We need a six-axis arc-welding robot for fabrication shops that weld steel frames and boxes in fenced cells. Their complaint about the arms they have is the torch lead: it snags on fixtures whenever the torch goes inside a frame. From the elbow forward I want nothing hanging out that can catch. We'd build 400 a year at a middle price, so cost matters, but not at the expense of the weld.

Ratings: 1,432 mm reach to the wrist centre and 10 kg at the tool flange including the torch, with the load's centre of mass up to 100 mm beyond the flange and 75 mm off its axis. The three main axes should do 150 degrees a second and the wrist axes 200. The base should sweep at least 300 degrees. The wire tip should repeat within 0.1 mm. Keep the arm under 190 kg. It bolts to existing plinths with four M16 anchors on a 290 mm square, and runs on 220 V from a separate controller. Customers will also put a wire feeder of up to 10 kg behind the elbow.

It has to take our usual torch: 32 mm shank, and a 22 mm lead with a 40 mm plug on its end, which mustn't bend tighter than 66 mm radius. Changing that lead shouldn't mean taking the arm apart. Allow for 280 A at 60 % duty plus shielding gas. There's spatter and grinding dust everywhere. When power fails the arm must stay where it is and still know its position afterwards. If the controller ever drives one of the three main axes past its travel, I want to replace a cheap part, not a casting or a gearbox.

## Design

**Where the torch lead runs**

The lead decides the layout. Carried outside, a 22 mm lead at its 66 mm minimum radius makes a loop about 154 mm wide beside the wrist, which is the snag the brief complains of. So it runs inside: through the J4 axis, between the forearm's side beams and out through the middle of the wrist. From J4 on, the middle of every joint must then stay open for a 40 mm plug. I set 50 mm in the J4 sleeve, 45 between the wrist's ears, 44 in the wrist's inner tube and 45 in the tool flange.

The links follow from the reach: 150 mm from J1 to J2, 635 mm of lower arm, then a forearm 615 long on an axis 200 above J3. That gives 150 + 635 + √(615² + 200²) = 1,432 mm.

**The three heavy joints**

J2 is worst with the arm stretched level. I estimate 31 kg for the lower arm, 20 for the elbow, 9 for the forearm and 3 for the wrist. The payload's centre is 1.47 m out and takes 144 N m. The wrist adds 38, the forearm 97, the elbow 141, the lower arm 91 and the feeder 59: about 570 N m. A 1 kW motor through 121:1 gives 3.2 × 121 = 387 N m and fails. The 2 kW motor gives 774 before losses, and I rate the joint at 612.

J3 carries about 160 N m. A 400 W motor through 105:1 gives 133, so it gets 1 kW and a rating of 245.

J1 carries no weight in torque, but its bearing takes the tilt: the 570 N m plus 83 kg at 150 mm, roughly 700 N m, against 1,764 allowed in work. The harness must rise through its centre, so a coaxial motor is out. The motor stands 87 mm to one side and drives a hollow cycloidal reducer through gears of 21 and 66 teeth, 102:1 in all. Cycloidal units serve all three joints, because their own bearings carry the next link and save a separate bearing housing.

**Castings, and which metal where**

At 400 a year, sand casting suits these cored shapes: a die would not repay itself, and weldments would need jigging and stress relief 400 times over. I allow 3 mm of stock on the links' machined faces and 1.2 degrees of draft. Base and turret are cast iron. The lower arm is ductile iron: it accounts for only 91 of J2's 570 N m, and iron is more than twice as stiff as aluminium. From the elbow outward every kilogram costs torque at J2, so those castings are A356. Plates are laser-cut steel; round parts are turned.

**A wrist with a hole in it**

A motor on the J6 axis would block the lead. Both 100 W wrist motors therefore lie across the forearm, above the lead, and toothed belts under the side covers take their drive to the J5 axis. One side turns the wrist through an 80:1 strain-wave set. The other turns a bevel pinion through a 50:1 set, and the pinion drives the hollow output shaft.

With the load where the brief puts it, its centre is √(176² + 75²) = 191 mm from the J5 axis, or 18.8 N m. The wrist's own weight brings that to 20, which the plain strain-wave set of this size, rated 22, would hold. J6 needs 98 N × 75 mm = 7.4 N m, against 11. But the bevel pinion's torque reacts about the J5 axis too. With the tool level and the load 75 mm to one side, J5 has to hold 17.3 for the load, 1.2 for the wrist and 7.4 × 28 / 26 for the pinion: about 26 N m, which is 4 over that rating. J5 therefore has the high-torque set of the same size, rated 29, and its motor gives 0.32 × 1.5 × 80 = 38 before losses. J4 needs little more than 20, against 43; there the reducer sets the limit, not the 400 W motor.

The price is coupling: when J5 moves, the J6 motor must turn too. At 200 degrees a second on both, it runs at 2,500 + 2,320 = 4,820 rpm, inside its 6,000. At the full 220 and 430 together it would need about 7,700, so the controller slows both axes in step to keep it at 6,000.

The bevel gears are of 450 HB steel with the flanks cut last, so no quench distorts them. Shims set 0.02 to 0.04 mm of backlash. At a pitch radius of 32.5 mm and a wire tip 50 mm off the J6 axis, that is up to 0.06 mm at the tip. The wrist hangs between two 50 mm bore ball bearings, with shims under the trunnions to centre and preload it.

**Cables that have to twist**

The harness is clamped in the base, lies in a loose loop and rises through J1, so a long free length shares the twist. Trunks go up the lower arm in a conduit to a plug block in the elbow, and the motors' leads beyond it are plugged in, so they can be replaced without touching the trunks. J4 turns 190 degrees each way, too much for two short leads to take as twist. They lie like a clock spring in a printed pan behind the elbow, which allows about 205 degrees. The 50 mm² welding cable and the gas hose run outside the lower arm to the feeder platform, and stop behind the elbow.

Every motor has a 24 V brake and an absolute encoder. Two lithium cells in the base keep the turn counts. Each needs its own diode on the battery board, whose circuit isn't part of this program, so that one can be changed through a hatch while the other holds.

**When it runs past the end**

J1's lug meets a mild-steel tongue at about 169 degrees. It should go on bending at about 11 kN, and the estimated 301 J then needs 301 / 11,000 = 27 mm of bend. If the motor keeps pushing at its peak 1,225 N m, 6.1 kN at the lug, it needs 301 / 4,900 = 61 mm, so the driver must cut out on contact or the tongue be made stronger; J2's and J3's stops need the same sum. J2 meets polyurethane blocks, and J3 polyurethane sleeves on hardened posts. All can be replaced without opening a gearbox: J1's tongue slides out once its dowels are driven down, and J2's blocks are prised off their glue. J3's sleeves are awkward, since the lower arm's hub overlaps them by 3 mm and they must be squeezed past it.

**Putting it together and getting back in**

The J1 reducer goes into the turret and is screwed to the base from below, with the base on its side. Then come the J2 reducer and lower arm, the elbow with its drives, and the forearm. The wrist is built and its gears are shimmed on the bench; it goes into the fork, and the trunnions slide in from outside. Each wrist belt is reached under its own cover. The J4 belt is worse: torch lead, socket bracket, cover, wrist leads and coil pan all come off first.

**Check against the brief**

- Reach: met, 1,432 mm.
- Payload at the stated offset: not shown. J5 has about 26 of 29 N m when the load lies to one side, nearly all of it from the load itself, but J2 has 570 of 612 before cables and grease, on estimated masses. The links must be weighed and, if J2 comes out over, lightened. Full speed and hard stops with it are to be tested.
- Speeds: met. J1 to J3 reach 169 degrees a second, J4 301, J5 220, J6 430, with the J5 and J6 limit above. J2's motor then turns at 169 × 121 / 6 = 3,408 of 4,500 rpm, and J4's at 301 × 100 / 6 = 5,017 of 6,000.
- Base sweep: met, 334 degrees.
- Repeatability of 0.1 mm: to be tested. Bevel backlash alone may use 0.06.
- Mass: about 170 kg without grease and cables, an estimate to be confirmed on the scales. The 20 kg left should cover them.
- Plinth and 220 V supply: met, with four 18 mm holes on a 290 mm square and 220 V motors.
- Feeder: in the same J2 sum, so not shown either. Its platform, on a post between two gussets, is to be tested with 10 kg in an emergency stop. The feeder isn't part of the arm.
- Snagging: partly missed. The lead carries about 30 mm of slack, which bows out under the forearm in some poses, and the short leads of the J3 and J4 motors lie outside the elbow. A sheet guard must cover those leads, and a smooth, removable trough the bow, as far forward as the torch leaves room when J5 bends it down. J5's upward travel must be cut until the bow stays in the trough, both to be found by running J5 through its travel; no torch pose is lost, since half a turn of J4 and J6 gives the same one with J5 bent down. With J5 far down the lead bows up instead, through the opening in the forearm's bridge, and needs a smooth, removable hood there, its height found in the same run. The model below has no guard, trough or hood yet, nor the shorter travel, and mustn't be released without them.
- Torch shank: met, the holder is bored 32 mm for it.
- Lead radius: to be tested. I estimate 69 mm at the tightest, with J5 fully down.
- Lead change: met on the drawn sizes. With the trough and hood above and the lead's dust seals below taken off, the 40 mm plug passes from the tool flange to the rear cover, through 44 mm at the narrowest, once the two wrist leads in the J4 sleeve are pushed to one side. It doesn't pass the torch holder's 36 mm ring, so the lead is parted from the torch, as any change of lead needs, and the holder is unscrewed and drawn off over the lead's 31 mm front end. That end has to be measured on the usual lead.
- Welding current: 280 A in 50 mm² is 5.6 A/mm²; heating at 60 % duty to be tested. Shielding gas has a 10 mm hose to the elbow, whose flow is to be measured.
- Power failure: brakes and battery-backed encoders are fitted. J2's brake must hold up to 570 / 121 = 4.7 N m, to be proved. The battery board's circuit and its cells' life must be worked out before release.
- Overrun: to be tested by crashing each of the three stops. J4 to J6 have only the controller's limits.
- Dust: partly missed. The J1 to J3 drives and the wrist's gears have seals. The sheet and cast covers close metal to metal, which alone would let dust in, so each is laid on a thin bead of silicone sealant, renewed whenever the cover has been off. The duct's guard has no hole but the one that the welding cable's gland fills. The rear cover's grommet must let the 40 mm plug through, which leaves it open by 11 mm all round the lead. The turret's cable duct and the elbow cover's mouth are open round the conduit, the J4 sleeve's front end round its three leads, the grommet in the elbow's strut round the four leads that come out there, and the top of the J1 sleeve round the harness, so dust will get in at all six. A soft split cuff from the rear cover to the torch plug, and soft split bushes at the other five, must shut it out. The duct also has a window into the tower, which is open beside the J2 motor; that needs a sheet with a soft slit for the cables. The seals have to be worked out for cables that move: the torch lead must still turn freely in its bush when J4 turns, and the harness must twist freely in its own when J1 turns. The model has none of these seals yet, and mustn't be released without them.
- Spatter: not shown. It can reach the leads between the forearm's beams, whose sheaths must be proved against it or sleeved.
- Price: not costed. The parts must be quoted for 400 a year, and the buyer asked for a ceiling.
- Weak spot: the bevel flanks are softer than case-hardened ones, so their wear needs an endurance test.

design.py (build123d, millimetres) builds the pieces and their assembly, and ends with product, the parts list, where each made piece names the folder of its shop programs. Its other words: bodies: what moves as one, the first standing still; joins: how the copies of a body hold; joints: a tree, each at 0 in the pose drawn; couples: gears, screws, belts and cables; cables: drawn only; order: each copy with the way it comes from, and how far; show: about six seconds of the product at work; stands: false if it is held, hung or bolted down; mounted: what a wall, door or bench holds; yearly: how many are made in a year; spec: the ratings, loads, sizes and flows of such a product; drives: what moves each axis; tools: tool points with their payload. Part 1 of 5:

FILE: design.py
"""Six-axis hollow-wrist welding robot: reach 1432 to the wrist centre, payload 10 kg."""

import math
from collections import namedtuple
from functools import cache

from build123d import *


# ---------------------------------------------------------------- ways of drawing

PITCH = {3: 0.5, 4: 0.7, 5: 0.8, 6: 1, 8: 1.25, 10: 1.5, 12: 1.75, 20: 2.5}
CLEARANCE = {3: 3.4, 4: 4.5, 5: 5.5, 6: 6.6, 8: 9, 10: 11}
HEAD = {3: 5.5, 4: 7, 5: 8.5, 6: 10, 8: 13, 10: 16}
KEY = {3: 2.5, 4: 3, 5: 4, 6: 5, 8: 6, 10: 8}
LEAD = 0.5  # lead-in chamfer of bores and spigots
PLAY = 0.04  # comes off a spigot that locates
SNUG = 0.01  # comes off each fit that centres a wave generator in its circular spline
TIGHT = 0.03  # interference of bearing seats, each of which has a shoulder
DOWEL_PRESS = 0.02  # comes off the hole that keeps a dowel
GLUE_GAP = 0.1  # for retaining compound
CORD, CORD_GROOVE, THIN_CORD, THIN_GROOVE, GROOVE_WIDTH = 1.5, 1.15, 1, 0.75, 1.4  # O-rings are squeezed by a quarter, in grooves 1.4 cords wide
PORT, PORT_PITCH, PORT_RING, SPOT_FACE = 10, 1, 12, (20, 2)  # grease ports
FINE_PITCH = 1.5  # of glands and bulkhead fittings
WELDING_CABLE, CONDUIT, GAS_HOSE, TORCH_LEAD, WRIST_LEAD = 14, 25, 10, 22, 6
TIE_W, TIE_T = 3.6, 1.2
NOTCH_W, NOTCH_RUN, ZERO_PIN = 4, 14, 6  # each axis is mastered by a key laid in a notch of both its links, J1 by a pin through both
STOCK = 3  # on the machined faces of castings; the small fillets where their walls meet are left out
DRAFT = 1.2  # degrees, from the parting of a casting's mould
CUT = Mode.SUBTRACT

Holes = namedtuple("Holes", "on at d depth pitch through ream sunk", defaults=(0, False, False, None))
Tie = namedtuple("Tie", "bundle lift width wall abreast", defaults=(1,))  # a cable tie round a bundle, whose axis is so far off a wall, and round so wide a piece of that wall
Bore = namedtuple("Bore", "on steps")  # steps: (diameter, depth) from the mouth inward
Groove = namedtuple("Groove", "on bore cord depth", defaults=(CORD, CORD_GROOVE))  # for an O-ring in a face
Notch = namedtuple("Notch", "on angle r depth")  # in a rim, from that radius outward


def facing(way, level, at=(0, 0)):
    """The plane that looks along an axis; its x and y are the two other axes, in the order x y z x."""
    k, sign = "XYZ".index(way[1]), 1 if way[0] == "+" else -1
    axes = [Vector(1, 0, 0), Vector(0, 1, 0), Vector(0, 0, 1)] * 2
    return Plane(axes[k] * level + axes[k + 1] * at[0] + axes[k + 2] * at[1], axes[k + 1], axes[k] * sign)


def flipped(points):
    """The same places, on a plane that looks the other way."""
    return [(x, -y) for x, y in points]


def radial(z, r, angle=0):
    """The plane that looks outward from an axis, at that height and radius."""
    return Plane(Rot(0, 0, angle) * facing("+X", r, (0, z)).location)


def polar(r, angle):
    return r * math.cos(math.radians(angle)), r * math.sin(math.radians(angle))


def ring(pcd, count, start=0):
    return [polar(pcd / 2, start + 360 * k / count) for k in range(count)]


def tapped(on, at, m, depth, through=False):
    return Holes(on, at, m, depth, PITCH[m], through)


def clear(on, at, m, depth, sunk=None):
    return Holes(on, at, CLEARANCE[m], depth, through=True, sunk=sunk)


def reamed(on, at, d, depth, through=False):
    return Holes(on, at, d, depth, through=through, ream=True)


def dowelled(on, at, d, depth, through=False):
    return reamed(on, at, d - DOWEL_PRESS, depth, through)


def port(on, at, depth, sunk=None):
    return Holes(on, [at], PORT, depth, PORT_PITCH, True, sunk=sunk)


def port_recess(on, at):
    """Holds the O-ring that seals a grease port against a reducer's carrier."""
    return Holes(on, flipped([at]), PORT - 2, 2 * CORD, sunk=(PORT_RING + 2 * CORD, CORD_GROOVE))


def tie_holes(on, tie):
    return clear(on, ring(tie.width + TIE_T, 2), 4, tie.wall)


def outline(circles, grow=0):
    """A closed line drawn anticlockwise round circles (x, y, r); a negative r is a hollow, 0 a sharp corner."""
    rings = [(Vector(x, y), r + grow if r else 0) for x, y, r in circles]
    if len(rings) == 1:
        return Pos(rings[0][0]) * Wire.make_circle(rings[0][1])
    pairs, normals, edges = list(zip(rings, rings[1:] + rings[:1])), [], []
    for (a, ra), (b, rb) in pairs:
        along, lean = (b - a).normalized(), (ra - rb) / (b - a).length
        normals.append(along * lean + Vector(along.Y, -along.X) * math.sqrt(1 - lean**2))
    for k, ((a, ra), (b, rb)) in enumerate(pairs):
        before, after = normals[k - 1], normals[k]
        if ra:
            edges.append(Edge.make_tangent_arc(a + before * ra, Vector(-before.Y, before.X), a + after * ra))
        edges.append(Edge.make_line(a + after * ra, b + after * rb))
    return Wire(edges)


def corners(*points):
    """The circles that round the corners (x, y, r) of a polygon."""
    circles = []
    for k, (x, y, r) in enumerate(points):
        here = Vector(x, y)
        come, go = (here - Vector(*points[k - 1][:2])).normalized(), (Vector(*points[(k + 1) % len(points)][:2]) - here).normalized()
        turn = math.atan2(come.cross(go).Z, come.dot(go))
        centre = here + (go - come).normalized() * (r / math.cos(turn / 2))
        circles.append((centre.X, centre.Y, math.copysign(r, turn)))
    return circles


def rect(x0, x1, y0, y1, r=0):
    return [(x0 + r, y0 + r, r), (x1 - r, y0 + r, r), (x1 - r, y1 - r, r), (x0 + r, y1 - r, r)]


def square(size, r=0):
    return rect(-size / 2, size / 2, -size / 2, size / 2, r)


def along_rim(circles, inset, points):
    """The places nearest to these, on the line that runs inset inside an outline."""
    rim = outline(circles, -inset)
    return [tuple(round(v, 1) for v in rim.closest_points(Vertex(x, y, 0))[0])[:2] for x, y in points]


def prism(circles, z0, z1, on=Plane.XY, grow=0):
    return Solid.extrude(on.offset(z0) * Face(outline(circles, grow)), on.z_dir * (z1 - z0))


def pillow(circles, levels, on=Plane.XY, ruled=False):
    """A loft through one outline, grown or shrunk at each level (z, grow)."""
    return Solid.make_loft([on.offset(z) * outline(circles, grow) for z, grow in levels], ruled)


def drafted(circles, z0, parting, z1, on=Plane.XY):
    """An outline that has its full size at the parting, and leans in toward both ends."""
    return pillow(circles, [(z, -abs(z - parting) * math.tan(math.radians(DRAFT))) for z in sorted({z0, parting, z1})], on, True)


def disc(d, z0, z1, on=Plane.XY, at=(0, 0)):
    return Solid.make_cylinder(d / 2, z1 - z0, Plane(on.from_local_coords((*at, z0)), on.x_dir, on.z_dir))


def sector(radii, angles, z0, z1):
    """A piece of a ring."""
    return Solid.revolve(Rot(0, 0, angles[0]) * (Plane.XZ * Face(outline(rect(*radii, z0, z1)))), angles[1] - angles[0], Axis.Z)


def turned(profile, on=Plane.XY):
    """A profile of (diameter, z), or (diameter, z, corner radius), revolved about the plane's normal."""
    section = outline(corners(*[(d / 2, z, r[0] if r else 0) for d, z, *r in profile]))
    solid = Solid.revolve(Plane.XZ * Face(section), 360, Axis.Z)
    return solid.transform_shape(Matrix(on.location.wrapped.Transformation()))


def broken(profile, size=LEAD):
    """An anticlockwise profile of (diameter, z), with a lead-in on each square outside corner that has no radius."""
    points, out = [Vector(d / 2, z) for d, z, *_ in profile], []
    for before, here, after, (_, _, *r) in zip(points[-1:] + points, points, points[1:] + points[:1], profile):
        come, go = here - before, after - here
        cut = round(min(size, come.length / 3, go.length / 3), 1)
        if here.X and cut and not r and come.normalized().cross(go.normalized()).Z > 0.99:
            out += [(here - come.normalized() * cut, r), (here + go.normalized() * cut, r)]
        else:
            out.append((here, r))
    return [(round(2 * p.X, 3), round(p.Y, 3), *r) for p, r in out]


def hexagon(flats, z0, z1):
    return prism([(x, y, 0) for x, y in ring(flats / math.cos(math.pi / 6), 6)], z0, z1)


def stations(rows, count):
    """Rows at even steps, on curves through the given ones that never overshoot them."""
    rates = [[(v - u) / (b[0] - a[0]) for u, v in zip(a, b)] for a, b in zip(rows, rows[1:])]
    slopes = [rates[0], *([2 * p * q / (p + q) if p * q > 0 else 0 for p, q in zip(a, b)] for a, b in zip(rates, rates[1:])), rates[-1]]
    for i in range(count):
        s = rows[0][0] + (rows[-1][0] - rows[0][0]) * i / (count - 1)
        k = max(j for j in range(len(rows) - 1) if rows[j][0] <= s)
        h = rows[k + 1][0] - rows[k][0]
        t = (s - rows[k][0]) / h
        yield [(1 + 2 * t) * (1 - t) ** 2 * a + t * (1 - t) ** 2 * h * p + t * t * (3 - 2 * t) * b + t * t * (t - 1) * h * q
               for a, b, p, q in zip(rows[k], rows[k + 1], slopes[k], slopes[k + 1])]


def drilled(*groups):
    """The solids that holes take out. A blind thread or reamed hole is drilled deeper than it is finished."""
    solids = []
    for h in groups:
        profile = [(0, 0.5), (h.d, 0.5), (h.d, -h.depth - 0.5 * h.through)]
        if h.sunk:
            profile[1:2] = [(h.sunk[0], 0.5), (h.sunk[0], -h.sunk[1]), (h.d, -h.sunk[1])]
        if (h.pitch or h.ream) and not h.through:
            profile += [(pilot_drill(h), -h.depth), (pilot_drill(h), -drill_depth(h))]
        hole = turned([*profile, (0, profile[-1][1])])
        solids += [h.on.location * Pos(x, y) * hole for x, y in h.at]
    return solids


def pilot_drill(h):
    return round(h.d - (h.pitch or h.ream * (0.2 if h.d < 13 else 0.5)) + 0.001, 1)


def drill_depth(h):
    return h.depth + (0 if h.through else 3 * h.pitch or 1.5 * h.ream)


def bored(*bores):
    """The solids that stepped bores take out, each step with its lead-in."""
    solids = []
    for on, steps in bores:
        profile, top = [(0, STOCK + 1), (steps[0][0] + 2 * LEAD, STOCK + 1)], 0
        for d, depth in steps:
            profile += [(d + 2 * LEAD, -top), (d, -top - LEAD), (d, -depth)]
            top = depth
        solids.append(turned([*profile, (0, -top)], on))
    return solids


def grooved(*grooves):
    """The solids that O-ring grooves take out."""
    return [turned([(bore, -depth), (bore + 2 * GROOVE_WIDTH * cord, -depth), (bore + 2 * GROOVE_WIDTH * cord, 0.1), (bore, 0.1)], on) for on, bore, cord, depth in grooves]


def notch_line(n):
    return [polar(n.r + NOTCH_W / 2 + out, n.angle) for out in (NOTCH_RUN, 0)]


def notched(*notches):
    return [prism([(*at, NOTCH_W / 2) for at in notch_line(n)], -n.depth, 1, n.on) for n in notches]


def screwed(holes, lift=0):
    """Where the screws of these holes bear."""
    return [holes.on.location * Pos(x, y, lift - (holes.sunk[1] if holes.sunk else 0)) for x, y in holes.at]


# ---------------------------------------------------------------- skeleton

J2_OUT, J2_HIGH = 150, 425
ARM_LENGTH = 635
J4_OFFSET, FOREARM_LENGTH = 200, 615
FLANGE_OUT = 76
ARM_LEAN, FOREARM_RISE, WRIST_BEND = 14, 18.5, -83

# In the links' own frames x points forward, y up, and z along the joint axes toward the lower arm's side.
ARM = Plane((0, -J2_OUT, J2_HIGH), (0, -1, 0), (-1, 0, 0)).location * Rot(0, 0, ARM_LEAN)
ELBOW = ARM * Pos(0, ARM_LENGTH) * Rot(0, 0, FOREARM_RISE - ARM_LEAN)
FOREARM = ELBOW * Pos(FOREARM_LENGTH, J4_OFFSET)
WRIST = FOREARM * Rot(0, 0, WRIST_BEND)
TOOL = WRIST * facing("+X", 0).location  # z along J6, from the wrist centre; x toward the front

# ---------------------------------------------------------------- bought drives: catalogue sizes

POWER_PLUG, ENCODER_PLUG, HYBRID_PLUG = 23, 12, 15  # threads of the round connectors
TWO_SOCKETS, ONE_SOCKET = ((-14, POWER_PLUG), (16, ENCODER_PLUG)), ((0, HYBRID_PLUG),)
Servo = namedtuple("Servo", "name size pilot pcd screw shaft reach key flange stator brake length sockets grams")
SERVO_110 = Servo("AC servo motor 110 flange 220 V 2 kW 6.4 N m 3000 rpm (4500 max), shaft oil seal, 24 V brake, 17 bit absolute encoder", 110, 95, 130, 8, 19, 35, 6, 12, 92, 125, 158, TWO_SOCKETS, 6800)
SERVO_80 = Servo("AC servo motor 80 flange 220 V 1 kW 3.2 N m 3000 rpm (4500 max), shaft oil seal, 24 V brake, 17 bit absolute encoder", 80, 70, 90, 6, 19, 35, 6, 8, 90, 126, 158, TWO_SOCKETS, 3500)
SERVO_60 = Servo("AC servo motor 60 flange 220 V 400 W 1.27 N m 3000 rpm (6000 max), 24 V brake, 17 bit absolute encoder", 60, 50, 70, 5, 14, 30, 5, 7, 76, 108, 136, ONE_SOCKET, 1750)
SERVO_40 = Servo("AC servo motor 40 flange 220 V 100 W 0.32 N m 3000 rpm (6000 max), 24 V brake, 17 bit absolute encoder", 40, 30, 46, 4, 8, 25, 0, 5, 48, 78, 100, ONE_SOCKET, 620)


def clusters(count, start, places):
    """Screws in groups: places are (radius, angle from the group's middle)."""
    return [polar(r, start + 360 * k / count + a) for k in range(count) for r, a in places]


# z = 0 is the face of the case that seats; the output looks up; grams of case, bearings, discs, carrier and input
Cycloid = namedtuple("Cycloid", "name od flange pcd count screw spigot spigot_length top out out_z back bore bolts dowel grease ratio grams")
RV_J1 = Cycloid("cycloidal reducer, hollow, size 50C, 32.5 to 1, 490 N m", 222, 22, 204, 8, 10, 182, 8, 53, 150, 63, 8, 70,
                clusters(3, 90, [(62, -19), (62, 0), (62, 19)]), polar(62, 270), polar(62, 30), 32.5, (3400, 420, 4900, 4350, 880))
RV_J2 = Cycloid("cycloidal reducer, size 80N, 121 to 1, 784 N m", 189, 18, 174, 16, 8, 160, 24, 28, 150, 37, 34, 32,
                clusters(3, 90, [(63, -16), (63, 0), (63, 16), (46, 0)]), polar(63, 150), polar(63, 280), 121, (1750, 330, 2500, 4700, 300))
RV_J3 = Cycloid("cycloidal reducer, size 25N, 105 to 1, 245 N m", 145, 24, 132, 16, 6, 118, 12, 34, 100, 50, 15, 32,
                clusters(2, 0, [(37, -37), (37, 0), (37, 37)]), polar(37, 270), polar(38, 90), 105, (1350, 230, 1050, 1950, 250))
CARRIER_SCREW, CARRIER_THREAD, DOWEL = 10, 22, 8
DIAMOND_PINS = {DOWEL: (9, 9), 3: (6.5, 3.5)}  # what a spigot centres is clocked by diamond pins: the lengths of shank and head, by diameter
INPUT_GEAR_D, INPUT_SCREW = 30, 6
CENTRE_FLANGE, CENTRE_PILOT, CENTRE_PCD, CENTRE_BORE = 92, 66, 80, 58  # hollow input of the J1 reducer

J4_UNIT = "strain wave reducer, large-bore hollow unit 32, 50 to 1, 43 N m, bore 57"
J4_FLANGE, J4_FLANGE_T, J4_PCD, J4_BODY, J4_BODY_LENGTH = 136, 10, 124, 112, 32
J4_OUT, J4_OUT_Z, J4_OUT_PCD, J4_BORE = 100, 22, 80, 57
J4_IN, J4_IN_Z, J4_IN_PCD, J4_IN_PILOT = 102, 41, 92, 72
J4_DOWEL, J4_DOWEL_AT = 5, polar(J4_OUT_PCD / 2, 90)

J5_SET = "strain wave reducer, high-torque cup set of size 17 with an Oldham hub and 12 holes for M3, 80 to 1, rated 29 N m"
J6_SET = "strain wave reducer, cup set of size 17 with an Oldham hub, 50 to 1, rated 16 N m"
J4_RATIO, J5_RATIO, J6_RATIO = 50, 80, 50
SPLINE_OD, SPLINE_W, SPLINE_PCD, SPLINE_PD = 60, 6.5, 54, 43.2
CUP_DEPTH, CUP_BOSS, CUP_BOSS_T, CUP_BORE, CUP_PCD, CUP_SCREW = 21.4, 27.2, 3.6, 10, 19, 5  # the boss has the CSF-17 pattern, six M5
CUP_PIN, CUP_PINS = 3, ring(21.5, 2, 30)  # and its two pins
WAVE_HUB, WAVE_TOP, INPUT_D = 18.8, 11.1, 8

Race = namedtuple("Race", "bore od width")
PIVOT_BEARING, PINION_BEARING, OUTPUT_BEARING = Race(50, 80, 10), Race(60, 71, 5), Race(60, 90, 13)
TUBE_BEARING, INPUT_BEARING = Race(80, 100, 10), Race(8, 16, 5)
J1_SEAL, J6_SEAL, INPUT_SEAL, GUARD_SEAL = Race(55, 72, 8), Race(65, 80, 5), Race(10, 17, 3), Race(46, 50.6, 3)
X_RING_CORD = 2.62
INPUT_SPACER, PINION_SPACER, CROWN_SHIM = Race(8, 12, 1), Race(75, 79.9, 1), Race(60, 75, 0.5)  # the last two are picked, in steps of 0.02, to set the bevel gears' backlash

# J3 stops on hardened posts in polyurethane sleeves, which are drawn out and replaced after a crash
STOP_POST, STOP_POST_DEPTH, STOP_BOSS, BUFFER = 20, 28, 48, Race(20, 50, 22)

# HTD 5M belts, 9 wide
BELT_PITCH, BELT_W, BELT_BACK, BELT_LAND = 5, 9, 1.17, 0.57
BELT_TOOTH = [(0.58, 1.94), (1.07, 1.61), (1.44, 0.97), (1.8, 0)]
GROOVE_DEPTH, GROOVE_R, GROOVE_MOUTH_R = 2.2, 1.5, 1.9
Belt = namedtuple("Belt", "teeth driven motor")
J4_BELT, J5_BELT, J6_BELT = Belt(80, 48, 24), Belt(100, 24, 16), Belt(127, 24, 16)


def pitch_radius(teeth):
    return teeth * BELT_PITCH / (2 * math.pi)


def pulley_od(teeth):
    return round(2 * (pitch_radius(teeth) - BELT_LAND), 2)


def belt_span(belt):
    """The distance between the pulleys' axes, and the angle by which the runs close in."""
    r1, r2, span = pitch_radius(belt.driven), pitch_radius(belt.motor), belt.teeth * BELT_PITCH / 3
    for _ in range(20):
        lean = math.asin((r1 - r2) / span)
        span = (belt.teeth * BELT_PITCH - r1 * (math.pi + 2 * lean) - r2 * (math.pi - 2 * lean)) / (2 * math.cos(lean))
    return span, lean


def belt_phases(belt):
    """The angles at which a groove of each pulley takes a tooth."""
    span, lean = belt_span(belt)
    return 90 - math.degrees(lean), 90 - math.degrees(lean - span * math.cos(lean) / pitch_radius(belt.motor))


def groove(teeth):
    r = pulley_od(teeth) / 2
    return [(r - GROOVE_DEPTH + GROOVE_R, 0, GROOVE_R), (r + 0.5, 0, GROOVE_MOUTH_R)]


def grooves(teeth, z0, z1):
    one = prism(groove(teeth), z0, z1)
    return [Rot(0, 0, 360 * k / teeth) * one for k in range(teeth)]


# ---------------------------------------------------------------- base

FOOT, FOOT_T, ANCHOR_SQUARE = 340, 22, 290
DRUM_D, DRUM_TOP, BASE_WALL = 330, 138, 8
DECK_LOW, DECK_TOP, DECK_BOSS, DECK_BOSS_TOP = 62, 73, 172, 82
BOX_HALF, BOX_BACK, BOX_LOW, BOX_TOP, NECK_HALF = 140, 242, 10, 131, 112
BOX_FLANGE = 16
DISC_SEAT = 141
J1_OUTPUT = DISC_SEAT - RV_J1.out_z
J1_SLEEVE_SEAT = 56
BOX_MID = (BOX_LOW + BOX_TOP) / 2
BOX_PLAN = corners((-NECK_HALF, 60, 3), (NECK_HALF, 60, 3), (NECK_HALF, FOOT / 2 - 2, 14), (BOX_HALF, FOOT / 2 - 2, 6), (BOX_HALF, BOX_BACK + 2, 1),
                   (-BOX_HALF, BOX_BACK + 2, 1), (-BOX_HALF, FOOT / 2 - 2, 6), (-NECK_HALF, FOOT / 2 - 2, 14))
BOX_REAR = facing("+Y", BOX_BACK, (BOX_MID, 0))  # x up, y across
BOX_SCREWS = [(z, x) for z in (-52, 52) for x in (-130, -44, 44, 130)]
STOP_SEAT, STOP_Y, STOP_INNER, STOP_OUTER, STOP_FOOT, STOP_DOWEL = BOX_TOP + 2, 216, 53, 95, 26, 10  # the J1 stop stands on two pads
STOP_FEET = [rect(*ends, STOP_Y - STOP_FOOT / 2, STOP_Y + STOP_FOOT / 2, 5) for ends in ((-STOP_OUTER, -STOP_INNER), (STOP_INNER, STOP_OUTER))]
STOP_PAD, STOP_PAD_LOW, J1_ZERO = rect(-STOP_OUTER - 2, STOP_OUTER + 2, 140, 232, 8), BOX_TOP - 16, (55, 174)  # the roof is thicker under them
EARTH_SEAT, EARTH_BOSS = facing("+Y", 204, (96, 112)), 18
FLOOR_SEAT, FLOOR_SCREWS = facing("-Z", 6), ring(352, 4, 45)  # a plate keeps the harness's loop off the floor
FLOOR_PLAN = [circle for at in FLOOR_SCREWS for circle in ((*at, 9), (0, 0, 160))]

ANCHOR_HOLES = Holes(facing("+Z", FOOT_T), ring(ANCHOR_SQUARE * math.sqrt(2), 4, 45), 18, FOOT_T, through=True, sunk=(32, 2))  # for M16
DRAIN_HOLES = Holes(facing("+Z", DECK_TOP), ring(270, 4, 45), 9, DECK_TOP - DECK_LOW + 2, through=True)
DECK_BORE = Bore(facing("+Z", DECK_BOSS_TOP), [(RV_J1.out, DECK_BOSS_TOP - J1_OUTPUT), (J1_SLEEVE_SEAT, DECK_BOSS_TOP - DECK_LOW + 1)])
DECK_HOLES = clear(facing("-Z", DECK_LOW), RV_J1.bolts, CARRIER_SCREW, J1_OUTPUT - DECK_LOW)
DECK_DOWEL = dowelled(facing("+Z", J1_OUTPUT), flipped([RV_J1.dowel]), DOWEL, DIAMOND_PINS[DOWEL][0])
J1_INLET, J1_INLET_RECESS = port(DECK_HOLES.on, RV_J1.grease, DECK_HOLES.depth), port_recess(DECK_DOWEL.on, RV_J1.grease)
COMB_SEAT, COMB_SPAN = facing("-Z", 44, (0, 118)), 136  # a rib under the deck, where the harness is clamped
COMB_RIB = rect(-COMB_SPAN / 2 - 7, COMB_SPAN / 2 + 7, -7, 7, 5)
COMB_THREADS = tapped(COMB_SEAT, ring(COMB_SPAN, 2), 5, 10)
BOX_THREADS = tapped(BOX_REAR, BOX_SCREWS, 5, 9)
STOP_THREADS = tapped(facing("+Z", STOP_SEAT), [(side * (STOP_OUTER - 12), STOP_Y) for side in (-1, 1)], 10, STOP_SEAT - STOP_PAD_LOW, True)
STOP_DOWELS = dowelled(STOP_THREADS.on, [(side * (STOP_INNER + 12), STOP_Y) for side in (-1, 1)], STOP_DOWEL, STOP_THREADS.depth, True)
EARTH_THREAD, FLOOR_THREADS = tapped(EARTH_SEAT, [(0, 0)], 5, 11), tapped(FLOOR_SEAT, FLOOR_SCREWS, 5, 9)
BASE_ZERO = reamed(facing("+Z", BOX_TOP), [J1_ZERO], ZERO_PIN, 10)


@cache
def base_casting():
    inner = DRUM_D - 2 * BASE_WALL
    with BuildPart() as base:
        add(drafted(square(FOOT, 8), -STOCK, BOX_LOW, FOOT_T))
        add(turned([(0, FOOT_T - 2), (DRUM_D + 8, FOOT_T - 2), (DRUM_D + 8, FOOT_T - 1), (DRUM_D + 1, FOOT_T + 3, 6), (DRUM_D - 4, DRUM_TOP, 2), (0, DRUM_TOP)]))
        add(pillow(BOX_PLAN, [(BOX_LOW, 2.5), (BOX_TOP, 0)]))
        # the room under the deck, and the cup that the reducer turns in
        add(turned([(0, -10), (inner, -10), (inner - 3, DECK_LOW - 2, 8), (0, DECK_LOW - 2)]), mode=CUT)
        add(turned([(0, DECK_BOSS_TOP + STOCK), (DECK_BOSS, DECK_BOSS_TOP + STOCK), (DECK_BOSS + 4, DECK_TOP, 5), (inner - 6, DECK_TOP, 8), (inner - 2, DRUM_TOP + 5), (0, DRUM_TOP + 5)]), mode=CUT)
        add(disc(J1_SLEEVE_SEAT - 2 * STOCK, DECK_LOW - 5, DRUM_TOP), mode=CUT)
        # the connector box and the cable way to it
        half, low, top = BOX_HALF - BASE_WALL, BOX_LOW + BASE_WALL, BOX_TOP - BASE_WALL
        add(prism(rect(-half, half, FOOT / 2 + 6, BOX_BACK - 15, 6), low, top), mode=CUT)
        add(prism(rect(BASE_WALL - NECK_HALF, NECK_HALF - BASE_WALL, 100, 200), FOOT_T, top - 1) - disc(DRUM_D + 2, 0, DRUM_TOP), mode=CUT)
        add(prism(rect(FOOT_T + 1, DECK_LOW - 4, -70, 70, 10), 120, 200, facing("+Y", 0)), mode=CUT)
        add(prism(rect(BOX_LOW + BOX_FLANGE, BOX_TOP - BOX_FLANGE, BOX_FLANGE - BOX_HALF, BOX_HALF - BOX_FLANGE, 8), 210, BOX_BACK + 10, facing("+Y", 0)), mode=CUT)
        add([prism(STOP_PAD, STOP_PAD_LOW, top + 2) - disc(DRUM_D - BASE_WALL, 0, DRUM_TOP),
             prism([(x, 0, EARTH_BOSS / 2) for x in (0, 23)], -31, STOCK, EARTH_SEAT)])
        add([pillow(foot, [(BOX_TOP - 2, 1), (STOP_SEAT + STOCK, 0)]) for foot in STOP_FEET])
        add(pillow(COMB_RIB, [(COMB_SEAT.origin.Z - DECK_LOW, 1), (STOCK, 0)], COMB_SEAT))
    return base.part


def make_base():
    with BuildPart() as base:
        add(base_casting())
        split(bisect_by=Plane.XY)
        split(bisect_by=BOX_REAR, keep=Keep.BOTTOM)
        add([disc(DECK_BOSS + 10, DECK_BOSS_TOP, DECK_BOSS_TOP + 5), disc(RV_J1.out, DECK_LOW - 5, DECK_LOW), *(prism(foot, STOP_SEAT, STOP_SEAT + 5, grow=2) for foot in STOP_FEET),
             prism(COMB_RIB, 0, 5, COMB_SEAT, 2), disc(EARTH_BOSS + 2, 0, 5, EARTH_SEAT), prism(FLOOR_PLAN, 0, 10, FLOOR_SEAT, 0.5)], mode=CUT)
        add(bored(DECK_BORE), mode=CUT)
        add(drilled(ANCHOR_HOLES, DRAIN_HOLES, DECK_HOLES, DECK_DOWEL, J1_INLET, BOX_THREADS, STOP_THREADS, STOP_DOWELS, COMB_THREADS, EARTH_THREAD, FLOOR_THREADS, BASE_ZERO), mode=CUT)
        add(drilled(J1_INLET_RECESS), mode=CUT)
    return base.part


# ---------------------------------------------------------------- turret

DISC_D, DISC_TOP, TURRET_WALL = 384, 160, 10
HUB_R, TOWER_FACE, TOWER_SIDE = 105, -113, -92
TOWER_ROWS = [(TOWER_FACE - STOCK, -136, HUB_R), (-40, -166, HUB_R), (30, -170, HUB_R - 1), (104, -138, 92)]  # x, y of the foot, radius at J2
TOWER_SLOPE = corners((-56, 550, 0), (-8, 425, 300), (94, 305, 40), (94, 130, 0), (200, 130, 0), (200, 550, 0))  # x, z
J2_MOTOR_SEAT, J2_MOTOR_WALL, J2_MOTOR_SPOT = -59, 17, 152
J1_LUG = rect(-14, 14, -198, -172, 3)
# J2 stops on two polyurethane blocks, one at each end of a cast step under the hub. The arm's 222 J at full reach, load and speed squeeze a block by 18 mm, with 27 kN.
J2_RANGE, J2_LUG_ANGLES, J2_OVERRUN = (-150, 90), (69, 84), 1
J2_STOPS = [(J2_LUG_ANGLES[1] + J2_RANGE[1] + J2_OVERRUN, 1), (J2_LUG_ANGLES[0] + J2_RANGE[0] - J2_OVERRUN, -1)]  # the angle of each block's face, and the side on which it lies
BUFFER_RADII, BUFFER_LENGTH, BUFFER_T, BUFFER_PIN, STEP_CORNER = (110, 155), 44, 20, (132, 33), (160, 237)
STEP_RECESS = [(*polar(*at), 10) for at in ((126, 212), (139, 236), (137, 243), (121, 240))]  # cored out between the blocks
FEED_RIB = rect(TOWER_SIDE + 2, TOWER_SIDE + 30, -124, -88, 8)  # inside the tower's wall: it feeds step and hub from the riser under the disc
GEAR_MODULE, WHEEL_TEETH, PINION_TEETH = 2, 66, 21
J1_MOTOR_X, J1_MOTOR_SEAT, GEAR_ROOM_TOP, PINION_WAY = GEAR_MODULE * (WHEEL_TEETH + PINION_TEETH) / 2, 186, 169, 58
DUCT_FACE, DUCT_TOP, DUCT_WALL = -210, 256, 11
DUCT_SIDE = corners((-88, 172, 14), (104, 172, 14), (104, DUCT_TOP, 14), (-56, DUCT_TOP, 20), (-100, 206, 22))  # y, z
LID_PLAN = corners((-204, 52, 5), (-128, 52, 5), (-100, 80, 8), (-50, 80, 6), (-50, 164, 8), (-128, 164, 8), (-128, 100, 8), (-204, 100, 5))
LID_SCREWS = [(-196, 92), (-121, 157), (-57, 157), (-57, 88), (-135, 60)]
LID_SEAT = DUCT_TOP + 1
GUARD_SCREWS = [(50, 250), (-30, 250), (84, 178), (-4, 178), (-72, 178)]
# A three-leg sling takes the robot with its arm as drawn or leant further back: the centre of mass then lies well inside the triangle of the eyes.
EYE_SEAT, EYE_FACES = 30, [facing("+Z", LID_SEAT, (-136, 28)), facing("+Z", J1_MOTOR_SEAT, (135, 100))]
TOWER_EYE_FACE = facing("+X", -46, (30 - J2_OUT, J2_HIGH + 84))
HARNESS_TIE = Tie(47, 32, 24, 9)  # to a post beside the J1 sleeve, so that the twist ends there
HARNESS_POST = facing("+X", -HARNESS_TIE.lift, (0, 194))
SIDE = facing("+X", 0)  # y and z
J2_AXIS = facing("+X", 0, (-J2_OUT, J2_HIGH))
J2_SEAT = Plane(ARM * Pos(0, 0, -TOWER_FACE) * Rot(0, 0, -ARM_LEAN))

J1_CASE_BORE = Bore(facing("-Z", DISC_SEAT), [(RV_J1.spigot, RV_J1.spigot_length + 1)])
J1_SEAL_BORE = Bore(facing("-Z", GEAR_ROOM_TOP), [(J1_SEAL.od, J1_SEAL.width), (J1_SEAL.bore + 5, J1_MOTOR_SEAT - GEAR_ROOM_TOP + STOCK + 1)])
J1_CASE_THREADS = tapped(facing("-Z", DISC_SEAT), ring(RV_J1.pcd, RV_J1.count, 180 / RV_J1.count), RV_J1.screw, 21)
J1_MOTOR_FACE = facing("+Z", J1_MOTOR_SEAT, (J1_MOTOR_X, 0))
J1_MOTOR_BORE = Bore(J1_MOTOR_FACE, [(SERVO_110.pilot, 7)])
J1_MOTOR_THREADS = tapped(J1_MOTOR_FACE, ring(SERVO_110.pcd, 4, 45), SERVO_110.screw, 10)  # blind, as on J2 and J3: grease lies behind the wall
J1_OUTLET = port(facing("+Z", J1_MOTOR_SEAT - 3), (-8, 56), J1_MOTOR_SEAT - 3 - GEAR_ROOM_TOP, SPOT_FACE)
J2_CASE_BORE = Bore(J2_SEAT, [(RV_J2.spigot, RV_J2.spigot_length + 2)])
J2_CASE_THREADS = tapped(J2_SEAT, ring(RV_J2.pcd, RV_J2.count, 180 / RV_J2.count), RV_J2.screw, 19)
J2_MOTOR_FACE = J2_AXIS.offset(J2_MOTOR_SEAT)
J2_MOTOR_BORE = Bore(J2_MOTOR_FACE, [(SERVO_110.pilot, J2_MOTOR_WALL + 1)])
J2_MOTOR_THREADS, J2_OUTLET = J1_MOTOR_THREADS._replace(on=J2_MOTOR_FACE), port(J2_MOTOR_FACE, (66, 0), J2_MOTOR_WALL)
GUARD_THREADS = tapped(facing("-X", DUCT_FACE), flipped(GUARD_SCREWS), 5, 10)
LID_THREADS = tapped(facing("+Z", LID_SEAT), LID_SCREWS, 5, 9)
FIXTURE_HOLES = Holes(facing("+Z", DISC_TOP), [polar(174, a) for a in (15, 50, 85)], 8, DISC_TOP - DISC_SEAT - 1, through=True)  # hold the casting on the mill
DUCT_DRAIN = Holes(facing("+Z", DISC_TOP + 1), [(-89, 120)], 8, DISC_TOP - DISC_SEAT, through=True)
EYE_THREADS = [tapped(EYE_FACES[0], [(0, 0)], 8, 14, True), tapped(EYE_FACES[1], [(0, 0)], 8, 15)]
TOWER_EYE_THREAD = tapped(TOWER_EYE_FACE, [(0, 0)], 10, 19)
J1_MOTOR_GROOVE, J2_MOTOR_GROOVE = (Groove(on, SERVO_110.pilot + 5) for on in (J1_MOTOR_FACE, J2_MOTOR_FACE))
BUFFER_SEATS = [Plane(J2_SEAT.location * Pos(0, 0, -BUFFER_T) * Rot(0, 0, angle)) for angle, _ in J2_STOPS]
BUFFER_DOWELS = [dowelled(on, [(BUFFER_PIN[0], side * BUFFER_PIN[1])], DOWEL, 8) for on, (_, side) in zip(BUFFER_SEATS, J2_STOPS)]
TURRET_ZERO = reamed(facing("-Z", DISC_SEAT + 1), flipped([J1_ZERO]), ZERO_PIN, DISC_TOP - DISC_SEAT - 1, True)
TOWER_NOTCH = Notch(J2_SEAT, 0, HUB_R - 3.5, 8)


def buffer_plan(side, before=0, beyond=0):
    """A J2 buffer on its seat, with so much room before its face, and beyond its outer edge."""
    return rect(BUFFER_RADII[0], BUFFER_RADII[1] + beyond, *sorted((-side * before, side * BUFFER_LENGTH)), 7)


def step_plan(start):
    """The step under the J2 hub, from so far behind each block's face."""
    places = [(HUB_R - 12, start, 1), (BUFFER_RADII[1] + 2, start, 3), (BUFFER_RADII[1] + 2, BUFFER_LENGTH + 10, 10)]
    rear, forward = ([(*tuple(Vector(u, side * v).rotate(Axis.Z, angle))[:2], r) for u, v, r in places] for angle, side in J2_STOPS)
    return corners(*rear, (*polar(*STEP_CORNER), 12), *forward[::-1], (*polar(HUB_R - 12, STEP_CORNER[1] - 10), 1))


def tower(inset=0, longer=0):
    """The tower is lofted across the turret, through side profiles that wrap round J2."""
    rows = [(x + longer * (k == len(TOWER_ROWS) - 1), foot, r) for k, (x, foot, r) in enumerate(TOWER_ROWS)]
    return Solid.make_loft([SIDE.offset(x) * outline([(-J2_OUT, J2_HIGH, r - inset), (foot - 200, 175, -200 - inset), (foot + 3 + inset, 148 - inset, 0),
                                                      (45 - inset, 148 - inset, 0), (14, 245, 26 - inset)]) for x, foot, r in rows])


@cache
def tower_shell():
    front = Plane.XZ  # x and z
    with BuildPart() as shell:
        add(tower())
        add(prism(corners((-135, 152, 0), (TOWER_SIDE, 152, 34), (TOWER_SIDE, 600, 0), (-135, 600, 0)), -400, 400, front) - disc(2 * HUB_R + 3, -140, 0, J2_AXIS), mode=CUT)
        room = tower(TURRET_WALL, 4) & prism(rect(TOWER_SIDE + 12, 200, 100, 600), -400, 400, front)
        room = room + prism(rect(-50, 200, -130, 100), 100, 600) - disc(2 * HUB_R - 6, -140, J2_MOTOR_SEAT + STOCK, J2_AXIS)
        add(room, mode=CUT)
        add(prism(TOWER_SLOPE, -400, 400, front), mode=CUT)
    return shell.part


@cache
def turret_casting():
    with BuildPart() as turret:
        add(turned([(0, DISC_SEAT - STOCK), (RV_J1.od + 6, DISC_SEAT - STOCK), (RV_J1.od + 14, DISC_SEAT + 1), (DISC_D, DISC_SEAT + 1, 2), (DISC_D - 1, DISC_TOP, 3),
                    (RV_J1.od + 14, DISC_TOP, 6), (RV_J1.od + 6, 172, 6), (180, 173, 8), (160, J1_MOTOR_SEAT - 3, 8), (0, J1_MOTOR_SEAT - 3)]))
        add(tower_shell())
        add(pillow(square(SERVO_110.size + 8, 14), [(DISC_TOP - J1_MOTOR_SEAT - 3, 1), (STOCK, 0)], J1_MOTOR_FACE))
        add(drafted(J1_LUG, DISC_SEAT - 8, DISC_TOP - 6, DISC_TOP - 6))
        add(prism(step_plan(BUFFER_LENGTH - STOCK), -BUFFER_T - 3, 0, J2_SEAT))
        add(prism(step_plan(0), -BUFFER_T - 13, STOCK - BUFFER_T, J2_SEAT, -0.5))
        add(pillow(STEP_RECESS, [(1 - BUFFER_T, -2), (1, 0)], J2_SEAT), mode=CUT)
        add([disc(EYE_SEAT - 4, -14, STOCK, TOWER_EYE_FACE), prism(FEED_RIB, DISC_TOP - 4, J2_HIGH - HUB_R + 25)])
        # cable duct, with the seats of guard, lid and lifting eyes
        add(pillow(DUCT_SIDE, [(DUCT_FACE - STOCK, 0), (TOWER_SIDE + 6, 1)], SIDE))
        add(prism(rect(-160, TOWER_SIDE + 4, -70, 90, 16), DISC_TOP - 4, 180))
        add(prism(rect(-128, -50, 60, 164, 8), DISC_TOP - 4, DUCT_TOP - 2))
        add([prism(LID_PLAN, DUCT_TOP - DUCT_WALL - 1, LID_SEAT + STOCK, grow=1), *(disc(EYE_SEAT - 4, -depth, STOCK, on) for on, depth in zip(EYE_FACES, (7, 30)))])
        add(prism(DUCT_SIDE, DUCT_FACE - 10, -140, SIDE, -DUCT_WALL - 1), mode=CUT)
        add(prism(rect(-45, 91, 180, DUCT_TOP - DUCT_WALL - 1.5, 10), -150, -44, SIDE) - prism(rect(-62, -40, 52, 100), 100, 300), mode=CUT)
        add(prism(rect(-121, -57, 66, 157, 8), DISC_TOP + 1, DUCT_TOP - DUCT_WALL - 2), mode=CUT)
        add(prism(rect(-113, -65, 96, 149, 8), DISC_TOP + 20, DUCT_TOP + 10), mode=CUT)
        add(prism(rect(DUCT_FACE - 20, -174, -130, -44, 10), 198, DUCT_TOP + 10), mode=CUT)  # mouth for the conduit
        post = rect(-HARNESS_TIE.lift - HARNESS_TIE.wall, -HARNESS_TIE.lift, -HARNESS_TIE.width / 2, HARNESS_TIE.width / 2, 3)
        add(pillow(post, [(J1_MOTOR_SEAT - 8, 0), (HARNESS_POST.origin.Z + 4, 0), (HARNESS_POST.origin.Z + 10, 1.5)], ruled=True))
        # cored rooms of the J1 gears and the J2 reducer
        add(turned([(0, 130), (RV_J1.spigot - 2 * STOCK, 130), (RV_J1.spigot - 2 * STOCK, 147), (148, 147), (146, GEAR_ROOM_TOP, 3),
                    (J1_SEAL.bore, GEAR_ROOM_TOP), (J1_SEAL.bore, 200), (0, 200)]), mode=CUT)
        add(disc(PINION_WAY, 148 - J1_MOTOR_SEAT, 10, J1_MOTOR_FACE), mode=CUT)
        floor = TOWER_FACE - J2_MOTOR_SEAT + J2_MOTOR_WALL
        add(turned([(0, 10), (RV_J2.spigot - 2 * STOCK, 10), (RV_J2.spigot - 8, floor, 3), (SERVO_110.pilot - 2 * STOCK, floor),
                    (SERVO_110.pilot - 2 * STOCK, floor - 25), (0, floor - 25)], J2_SEAT), mode=CUT)
    return turret.part


def make_turret():
    with BuildPart() as turret:
        add(turret_casting())
        add([disc(RV_J1.od + 20, DISC_SEAT - 5, DISC_SEAT), prism(square(SERVO_110.size + 14), 0, 5, J1_MOTOR_FACE), disc(2 * HUB_R + 20, 0, 5, J2_SEAT),
             disc(J2_MOTOR_SPOT, 0, 5, J2_MOTOR_FACE), prism(DUCT_SIDE, DUCT_FACE - 5, DUCT_FACE, SIDE, 5),
             prism(LID_PLAN, LID_SEAT, LID_SEAT + 5, grow=3), *(disc(EYE_SEAT, 0, 8, on) for on in (*EYE_FACES, TOWER_EYE_FACE)),
             *(prism(buffer_plan(side, 8, 10), 0, BUFFER_T + 1, on) for on, (_, side) in zip(BUFFER_SEATS, J2_STOPS))], mode=CUT)
        add(bored(J1_CASE_BORE, J1_MOTOR_BORE, J2_CASE_BORE), mode=CUT)
        add(bored(J1_SEAL_BORE, J2_MOTOR_BORE), mode=CUT)
        add(drilled(J1_CASE_THREADS, J1_MOTOR_THREADS, J2_CASE_THREADS, J2_MOTOR_THREADS, J1_OUTLET, J2_OUTLET, GUARD_THREADS, LID_THREADS, *EYE_THREADS, FIXTURE_HOLES, DUCT_DRAIN,
                    TOWER_EYE_THREAD, *BUFFER_DOWELS, TURRET_ZERO), mode=CUT)
        add([*grooved(J1_MOTOR_GROOVE, J2_MOTOR_GROOVE), *notched(TOWER_NOTCH)], mode=CUT)
    return turret.part


# ---------------------------------------------------------------- lower arm

# along the arm; rear and front edge; inner and outer face; radius of the outer edges
ARM_ROWS = [(0, -HUB_R, HUB_R, 116, 171, 10), (10, -HUB_R, HUB_R, 116, 172, 10), (70, -104, 87, 116, 185, 12), (150, -103, 50, 120, 208, 16),
            (230, -101, 28, 136, 221, 20), (320, -98, 22, 141, 224, 22), (420, -90, 30, 134, 210, 20), (505, -82, 50, 117, 180, 16),
            (575, -78, 70, 108, 154, 10), (ARM_LENGTH - 10, -78, 78, 108, 144, 7), (ARM_LENGTH, -78, 78, 108, 143, 7)]
ARM_WALL, ARM_DRAFT = 7, 0.03
J2_OUTPUT, J2_WEB, J2_SKIRT = RV_J2.out_z - TOWER_FACE, 168, 143
J3_SEAT_Z = 72
J3_OUTPUT, J3_WEB, J3_SKIRT = J3_SEAT_Z + RV_J3.out_z, 140, 116
LOWER_MOUTH, UPPER_MOUTH = [(0, 0, 89), (-35, 132, 40)], [(0, ARM_LENGTH, 66), (-16, 532, 38)]
J2_LUG = corners(*((*polar(BUFFER_RADII[end] + 1 + 2 * end, J2_LUG_ANGLES[k]), 3) for end, k in ((0, 0), (1, 0), (1, 1), (0, 1))))
J3_LUG = [(36, 541, 12), (30, 527, 12)]
J2_LUG_END, J3_LUG_END = 95.5, J3_SEAT_Z + 4
CLAMP_SEATS = [facing("+Z", 223, (-45, 227)), facing("+Z", 207, (-28, 451))]
HARNESS_SEAT = facing("+Z", 169, (-30, 126))
CLAMP_SPAN, HARNESS_SPAN, HARNESS_PAD = 28, 40, rect(-27.5, 27.5, -7.5, 7.5, 6)
ARM_TOP = facing("+Z", 0, (0, ARM_LENGTH))

J2_OUT_BORE = Bore(facing("-Z", J2_SKIRT), [(RV_J2.out, J2_OUTPUT - J2_SKIRT)])
J3_OUT_BORE = Bore(facing("-Z", J3_SKIRT, (0, ARM_LENGTH)), [(RV_J3.out, J3_OUTPUT - J3_SKIRT)])
J2_ARM_HOLES = clear(facing("+Z", J2_WEB), RV_J2.bolts, CARRIER_SCREW, J2_WEB - J2_OUTPUT, SPOT_FACE)
J3_ARM_HOLES = clear(ARM_TOP.offset(J3_WEB), RV_J3.bolts, CARRIER_SCREW, J3_WEB - J3_OUTPUT, SPOT_FACE)
ARM_DOWELS = [dowelled(facing("-Z", J2_OUTPUT), flipped([RV_J2.dowel]), DOWEL, DIAMOND_PINS[DOWEL][0]),
              dowelled(facing("-Z", J3_OUTPUT, (0, ARM_LENGTH)), flipped([RV_J3.dowel]), DOWEL, DIAMOND_PINS[DOWEL][0])]
ARM_KNOCKOUTS = [clear(pin.on, pin.at, 6, web.depth) for pin, web in zip(ARM_DOWELS, (J2_ARM_HOLES, J3_ARM_HOLES))]  # behind each pin; they also hold the arm on the mill
ARM_INLETS = [port(holes.on, rv.grease, holes.depth, SPOT_FACE) for holes, rv in ((J2_ARM_HOLES, RV_J2), (J3_ARM_HOLES, RV_J3))]
ARM_RECESSES = [port_recess(holes.on, rv.grease) for holes, rv in zip(ARM_DOWELS, (RV_J2, RV_J3))]
CLAMP_THREADS = [tapped(on, ring(CLAMP_SPAN, 2), 5, 9) for on in CLAMP_SEATS]
HARNESS_THREADS = tapped(HARNESS_SEAT, ring(HARNESS_SPAN, 2), 5, 11)
ARM_NOTCHES = [TOWER_NOTCH._replace(on=facing("-Z", ARM_ROWS[0][3]), depth=10), Notch(facing("-Z", ARM_ROWS[-1][3], (0, ARM_LENGTH)), 0, ARM_ROWS[-1][2] - 3.5, 10)]


def arm_section(y, rear, front, inner, outer, r, inset=0):
    rear, front, inner, outer, r = rear + inset, front - inset, inner + inset, outer - inset, max(r - inset, 5)
    mid, lean = (inner + outer) / 2, ARM_DRAFT * (outer - inner) / 2
    return Plane.XZ.offset(-y) * outline(corners((rear + lean, inner, 5), (front - lean, inner, 5), (front, mid, 0), (front - lean, outer, r), (rear + lean, outer, r), (rear, mid, 0)))


ARM_STATIONS = list(stations(ARM_ROWS, 23))


@cache
def arm_body():
    with BuildPart() as arm:
        add(Solid.make_loft([arm_section(*row) for row in ARM_STATIONS]))
        for row, way in ((ARM_ROWS[0], -1), (ARM_ROWS[-1], 1)):  # each hub is the end section swung half round
            half = Face(arm_section(*row)) & prism(rect(0, 200, -10, 700), 0, 300)
            add(Solid.revolve(half.face(), 180, Axis((0, row[0], 0), (0, 0, way))))
        add([drafted(J2_LUG, J2_LUG_END, 126, 126), drafted(J3_LUG, J3_LUG_END, 120, 120)])  # they meet the buffers
        add([drafted(rect(-24, 24, -9, 9, 5), -16, -16, STOCK, on) for on in CLAMP_SEATS])
    return arm.part

@cache
def arm_casting():
    with BuildPart() as arm:
        add(arm_body())
        room = Solid.make_loft([arm_section(*row, ARM_WALL) for row in ARM_STATIONS[3:-2]])
        room -= [disc(2 * HUB_R + 2, 100, 240), disc(146, 100, 240, ARM_TOP), prism(corners((26, 60, 0), (90, 60, 0), (90, 154, 0), (26, 108, 0)), 100, 240)]
        room -= [prism(rect(-22, 22, -7, 7, 4), -15, 0, on) for on in CLAMP_SEATS]
        add(room, mode=CUT)
        add([pillow(LOWER_MOUTH, [(J2_WEB, 0), (240, 2)]), pillow(UPPER_MOUTH, [(J3_WEB, 0), (220, 2)])], mode=CUT)
        add(prism(rect(-27, 27, -7, 7, 5.5), 122 - HARNESS_SEAT.origin.Z, 2, HARNESS_SEAT))
        add(turned([(0, 100), (RV_J2.od + 8, 100), (RV_J2.od + 6, J2_SKIRT, 3), (RV_J2.out - 8, J2_SKIRT), (RV_J2.out - 10, J2_OUTPUT - STOCK), (0, J2_OUTPUT - STOCK)]), mode=CUT)
        add(turned([(0, 100), (134, 100), (132, J3_SKIRT, 3), (RV_J3.out - 8, J3_SKIRT), (RV_J3.out - 10, J3_OUTPUT - STOCK), (0, J3_OUTPUT - STOCK)], ARM_TOP), mode=CUT)
    return arm.part


def make_lower_arm():
    with BuildPart() as arm:
        add(arm_casting())
        add([prism(rect(-25, 25, -10, 10), 0, 4, on) for on in CLAMP_SEATS] + [prism(HARNESS_PAD, 0, 4, HARNESS_SEAT)], mode=CUT)
        add(bored(J2_OUT_BORE, J3_OUT_BORE), mode=CUT)
        add(drilled(J2_ARM_HOLES, J3_ARM_HOLES, *ARM_DOWELS, *ARM_INLETS, *CLAMP_THREADS, HARNESS_THREADS), mode=CUT)
        add([*drilled(*ARM_RECESSES, *ARM_KNOCKOUTS), *notched(*ARM_NOTCHES)], mode=CUT)
    return arm.part


# ---------------------------------------------------------------- elbow

ELBOW_WALL, STRUT_FAR, STRUT_NEAR, J3_HUB_D = 7, -34, 48, 156
STRUT = [(0, 0, 81), (366, -135, -300), (202, 149, 16), (202, 196, 16), (112, 196, 16), (24, 137, -50)]
STRUT_WINDOW, J4_LEAD_WINDOW, LEAD_GROMMET, TORCH_GROMMET, GROMMET_PANEL = (98, 84), (118, 248), 35, 50, 4
GROMMET_SEAT = facing("-Z", STRUT_FAR + ELBOW_WALL - GROMMET_PANEL, STRUT_WINDOW)
BARREL_D, BARREL_REAR, BARREL_FRONT, J4_SEAT_X = 152, 80, 220, 204
J3_MOTOR_SEAT, J3_MOTOR_WALL, J3_MOTOR_SPOT = 40, 15, 116
J3_STOPS, J3_STOP_R = (47.5, 185.5), 100  # the forward stop and its sleeve stand out above the hub
HUB_BOSS, HUB_BOSS_D, HUB_BOSS_FOOT, STRUT_BOSS = polar(85, -24), 20, 36, (112, 84, 11)
HUB_BLEND = 16  # the hub runs out into the strut's face
BOSS_FACE = 112
BOSS_CROWN = [(201, 152, 26), (201, 233, 40), (101, 233, 42)]
BOSS = corners(*BOSS_CROWN, (99, 140, 22), (140, 112, 30))
SNOUT_END, SNOUT_ANGLE = (82, 100), 230
SIDE_COVER = corners(*BOSS_CROWN, (98, 156, 30), (43, 91, 23), (80, 60, 23), (124, 112, 14), (146, 116, 30))
SIDE_COVER_SCREWS = along_rim(SIDE_COVER, 4.5, [(156, 232), (112, 222), (198, 199), (198, 165), (146, 118), (99, 178)])
SNOUT = Plane((*SNOUT_END, 0), (0, 0, 1), (*polar(1, SNOUT_ANGLE), 0))
CONDUIT_TIE = Tie(CONDUIT, CONDUIT / 2, CONDUIT, 7)  # on the snout's floor
TIE_SEAT = facing("+Z", BOSS_FACE, tuple(Vector(SNOUT_END) - Vector(polar(22, SNOUT_ANGLE)))).rotated((0, 0, SNOUT_ANGLE + 90))
TIE_HOLES = tie_holes(TIE_SEAT, CONDUIT_TIE)
J4_AXIS = facing("+X", 0, (J4_OFFSET, 0))  # x up, y toward the lower arm
J4_BELT_ANGLE = -97
J4_MOTOR_AT = polar(belt_span(J4_BELT)[0], J4_BELT_ANGLE)
LOBE, LOBE_T = [(0, 0, BARREL_D / 2 + 8), (*J4_MOTOR_AT, 56)], 12
ELBOW_REAR = facing("-X", BARREL_REAR, (J4_OFFSET, 0))
BELT_COVER = [(x, -y, r) for x, y, r in LOBE]
BELT_COVER_SCREWS = along_rim(BELT_COVER, 4.5, [(74, 0), (45, -60), (-45, -60), (-74, 50), (-48, 150), (8, 153), (58, 68)])
J4_MOTOR_FACE = Plane(ELBOW_REAR.location * Rot(0, 0, -J4_BELT_ANGLE) * Pos(belt_span(J4_BELT)[0], 0))
J4_PLATE_SLOTS = [(x, y) for x in (-20, 6) for y in (-37.5, 37.5)]
PAD, PAD_FACE = rect(-32, 32, -26, 26, 8), facing("-X", -86, (5, 0))

J3_CASE_BORE = Bore(facing("+Z", J3_SEAT_Z), [(RV_J3.spigot, RV_J3.spigot_length + 1)])
J3_CASE_THREADS = tapped(facing("+Z", J3_SEAT_Z), ring(RV_J3.pcd, RV_J3.count, 180 / RV_J3.count), RV_J3.screw, 13)
J3_MOTOR_FACE = facing("-Z", J3_MOTOR_SEAT)
J3_MOTOR_BORE = Bore(J3_MOTOR_FACE, [(SERVO_80.pilot, J3_MOTOR_WALL + 1)])
J3_MOTOR_THREADS, J3_OUTLET = tapped(J3_MOTOR_FACE, ring(SERVO_80.pcd, 4, 45), SERVO_80.screw, 10), port(J3_MOTOR_FACE, (-48, 0), J3_MOTOR_WALL)
J4_GLAND_THREAD, J4_GLAND_BOSS = Holes(facing("-Z", -70, J4_LEAD_WINDOW), [(0, 0)], 20, 34, FINE_PITCH, True), 30  # the lead's flat plug passes it
J4_CASE_BORE = Bore(J4_AXIS.offset(BARREL_FRONT), [(J4_FLANGE + 2, BARREL_FRONT - J4_SEAT_X), (J4_BODY, BARREL_FRONT - 185)])
J4_CASE_THREADS = tapped(J4_AXIS.offset(J4_SEAT_X), ring(J4_PCD, 12, 15), 5, 12)
# The tube bearing's outer ring is bonded where the drive tube puts it, clear of the shoulder
TUBE_BORE = Bore(ELBOW_REAR, [(TUBE_BEARING.od + GLUE_GAP / 2, TUBE_BEARING.width + 1), (TUBE_BEARING.od - 5, 16)])
LEAD_WAY, LEAD_PITCH = 61, 16  # the wrist motors' leads and their flat plugs pass a slot beside that bearing
LEAD_SLOT = [(x, -LEAD_WAY, 7) for x in (-LEAD_PITCH / 2, LEAD_PITCH / 2)]
PAN_THREADS = tapped(ELBOW_REAR, ring(116, 3, -J4_BELT_ANGLE), 4, 8)  # one of them between the belt's runs
BELT_COVER_THREADS = tapped(ELBOW_REAR, BELT_COVER_SCREWS, 4, 8)
J4_PLATE_THREADS = tapped(J4_MOTOR_FACE, J4_PLATE_SLOTS, 5, LOBE_T + 2, True)
SIDE_COVER_THREADS = tapped(facing("+Z", BOSS_FACE), SIDE_COVER_SCREWS, 4, 8)
PAD_THREADS = tapped(PAD_FACE, [(y, z) for y in (-20, 20) for z in (-16, 16)], 6, 12)
JUNCTION_SEAT, JUNCTION_SPAN = facing("+Z", BOSS_FACE, (150.5, 174)), 63
JUNCTION_THREADS = tapped(JUNCTION_SEAT, ring(JUNCTION_SPAN, 2), 4, 10, True)
J3_MOTOR_GROOVE = Groove(J3_MOTOR_FACE, SERVO_80.pilot + 3)
J3_POST_HOLES = reamed(J3_CASE_BORE.on, [polar(J3_STOP_R, a) for a in J3_STOPS], STOP_POST - 1.5 * DOWEL_PRESS, STOP_POST_DEPTH)  # tighter than in iron, so that they hold when warm
HUB_BOSS_THREAD = tapped(J3_CASE_BORE.on, [HUB_BOSS], 6, 10)
ELBOW_NOTCHES = [ARM_NOTCHES[1]._replace(on=J3_CASE_BORE.on, depth=8), Notch(J4_CASE_BORE.on, 180, BARREL_D / 2 - 3.5, 8)]


def post_boss(angle, grow=0):
    return [(*polar(r, angle), STOP_BOSS / 2 + grow) for r in (J3_STOP_R - 26, J3_STOP_R)]
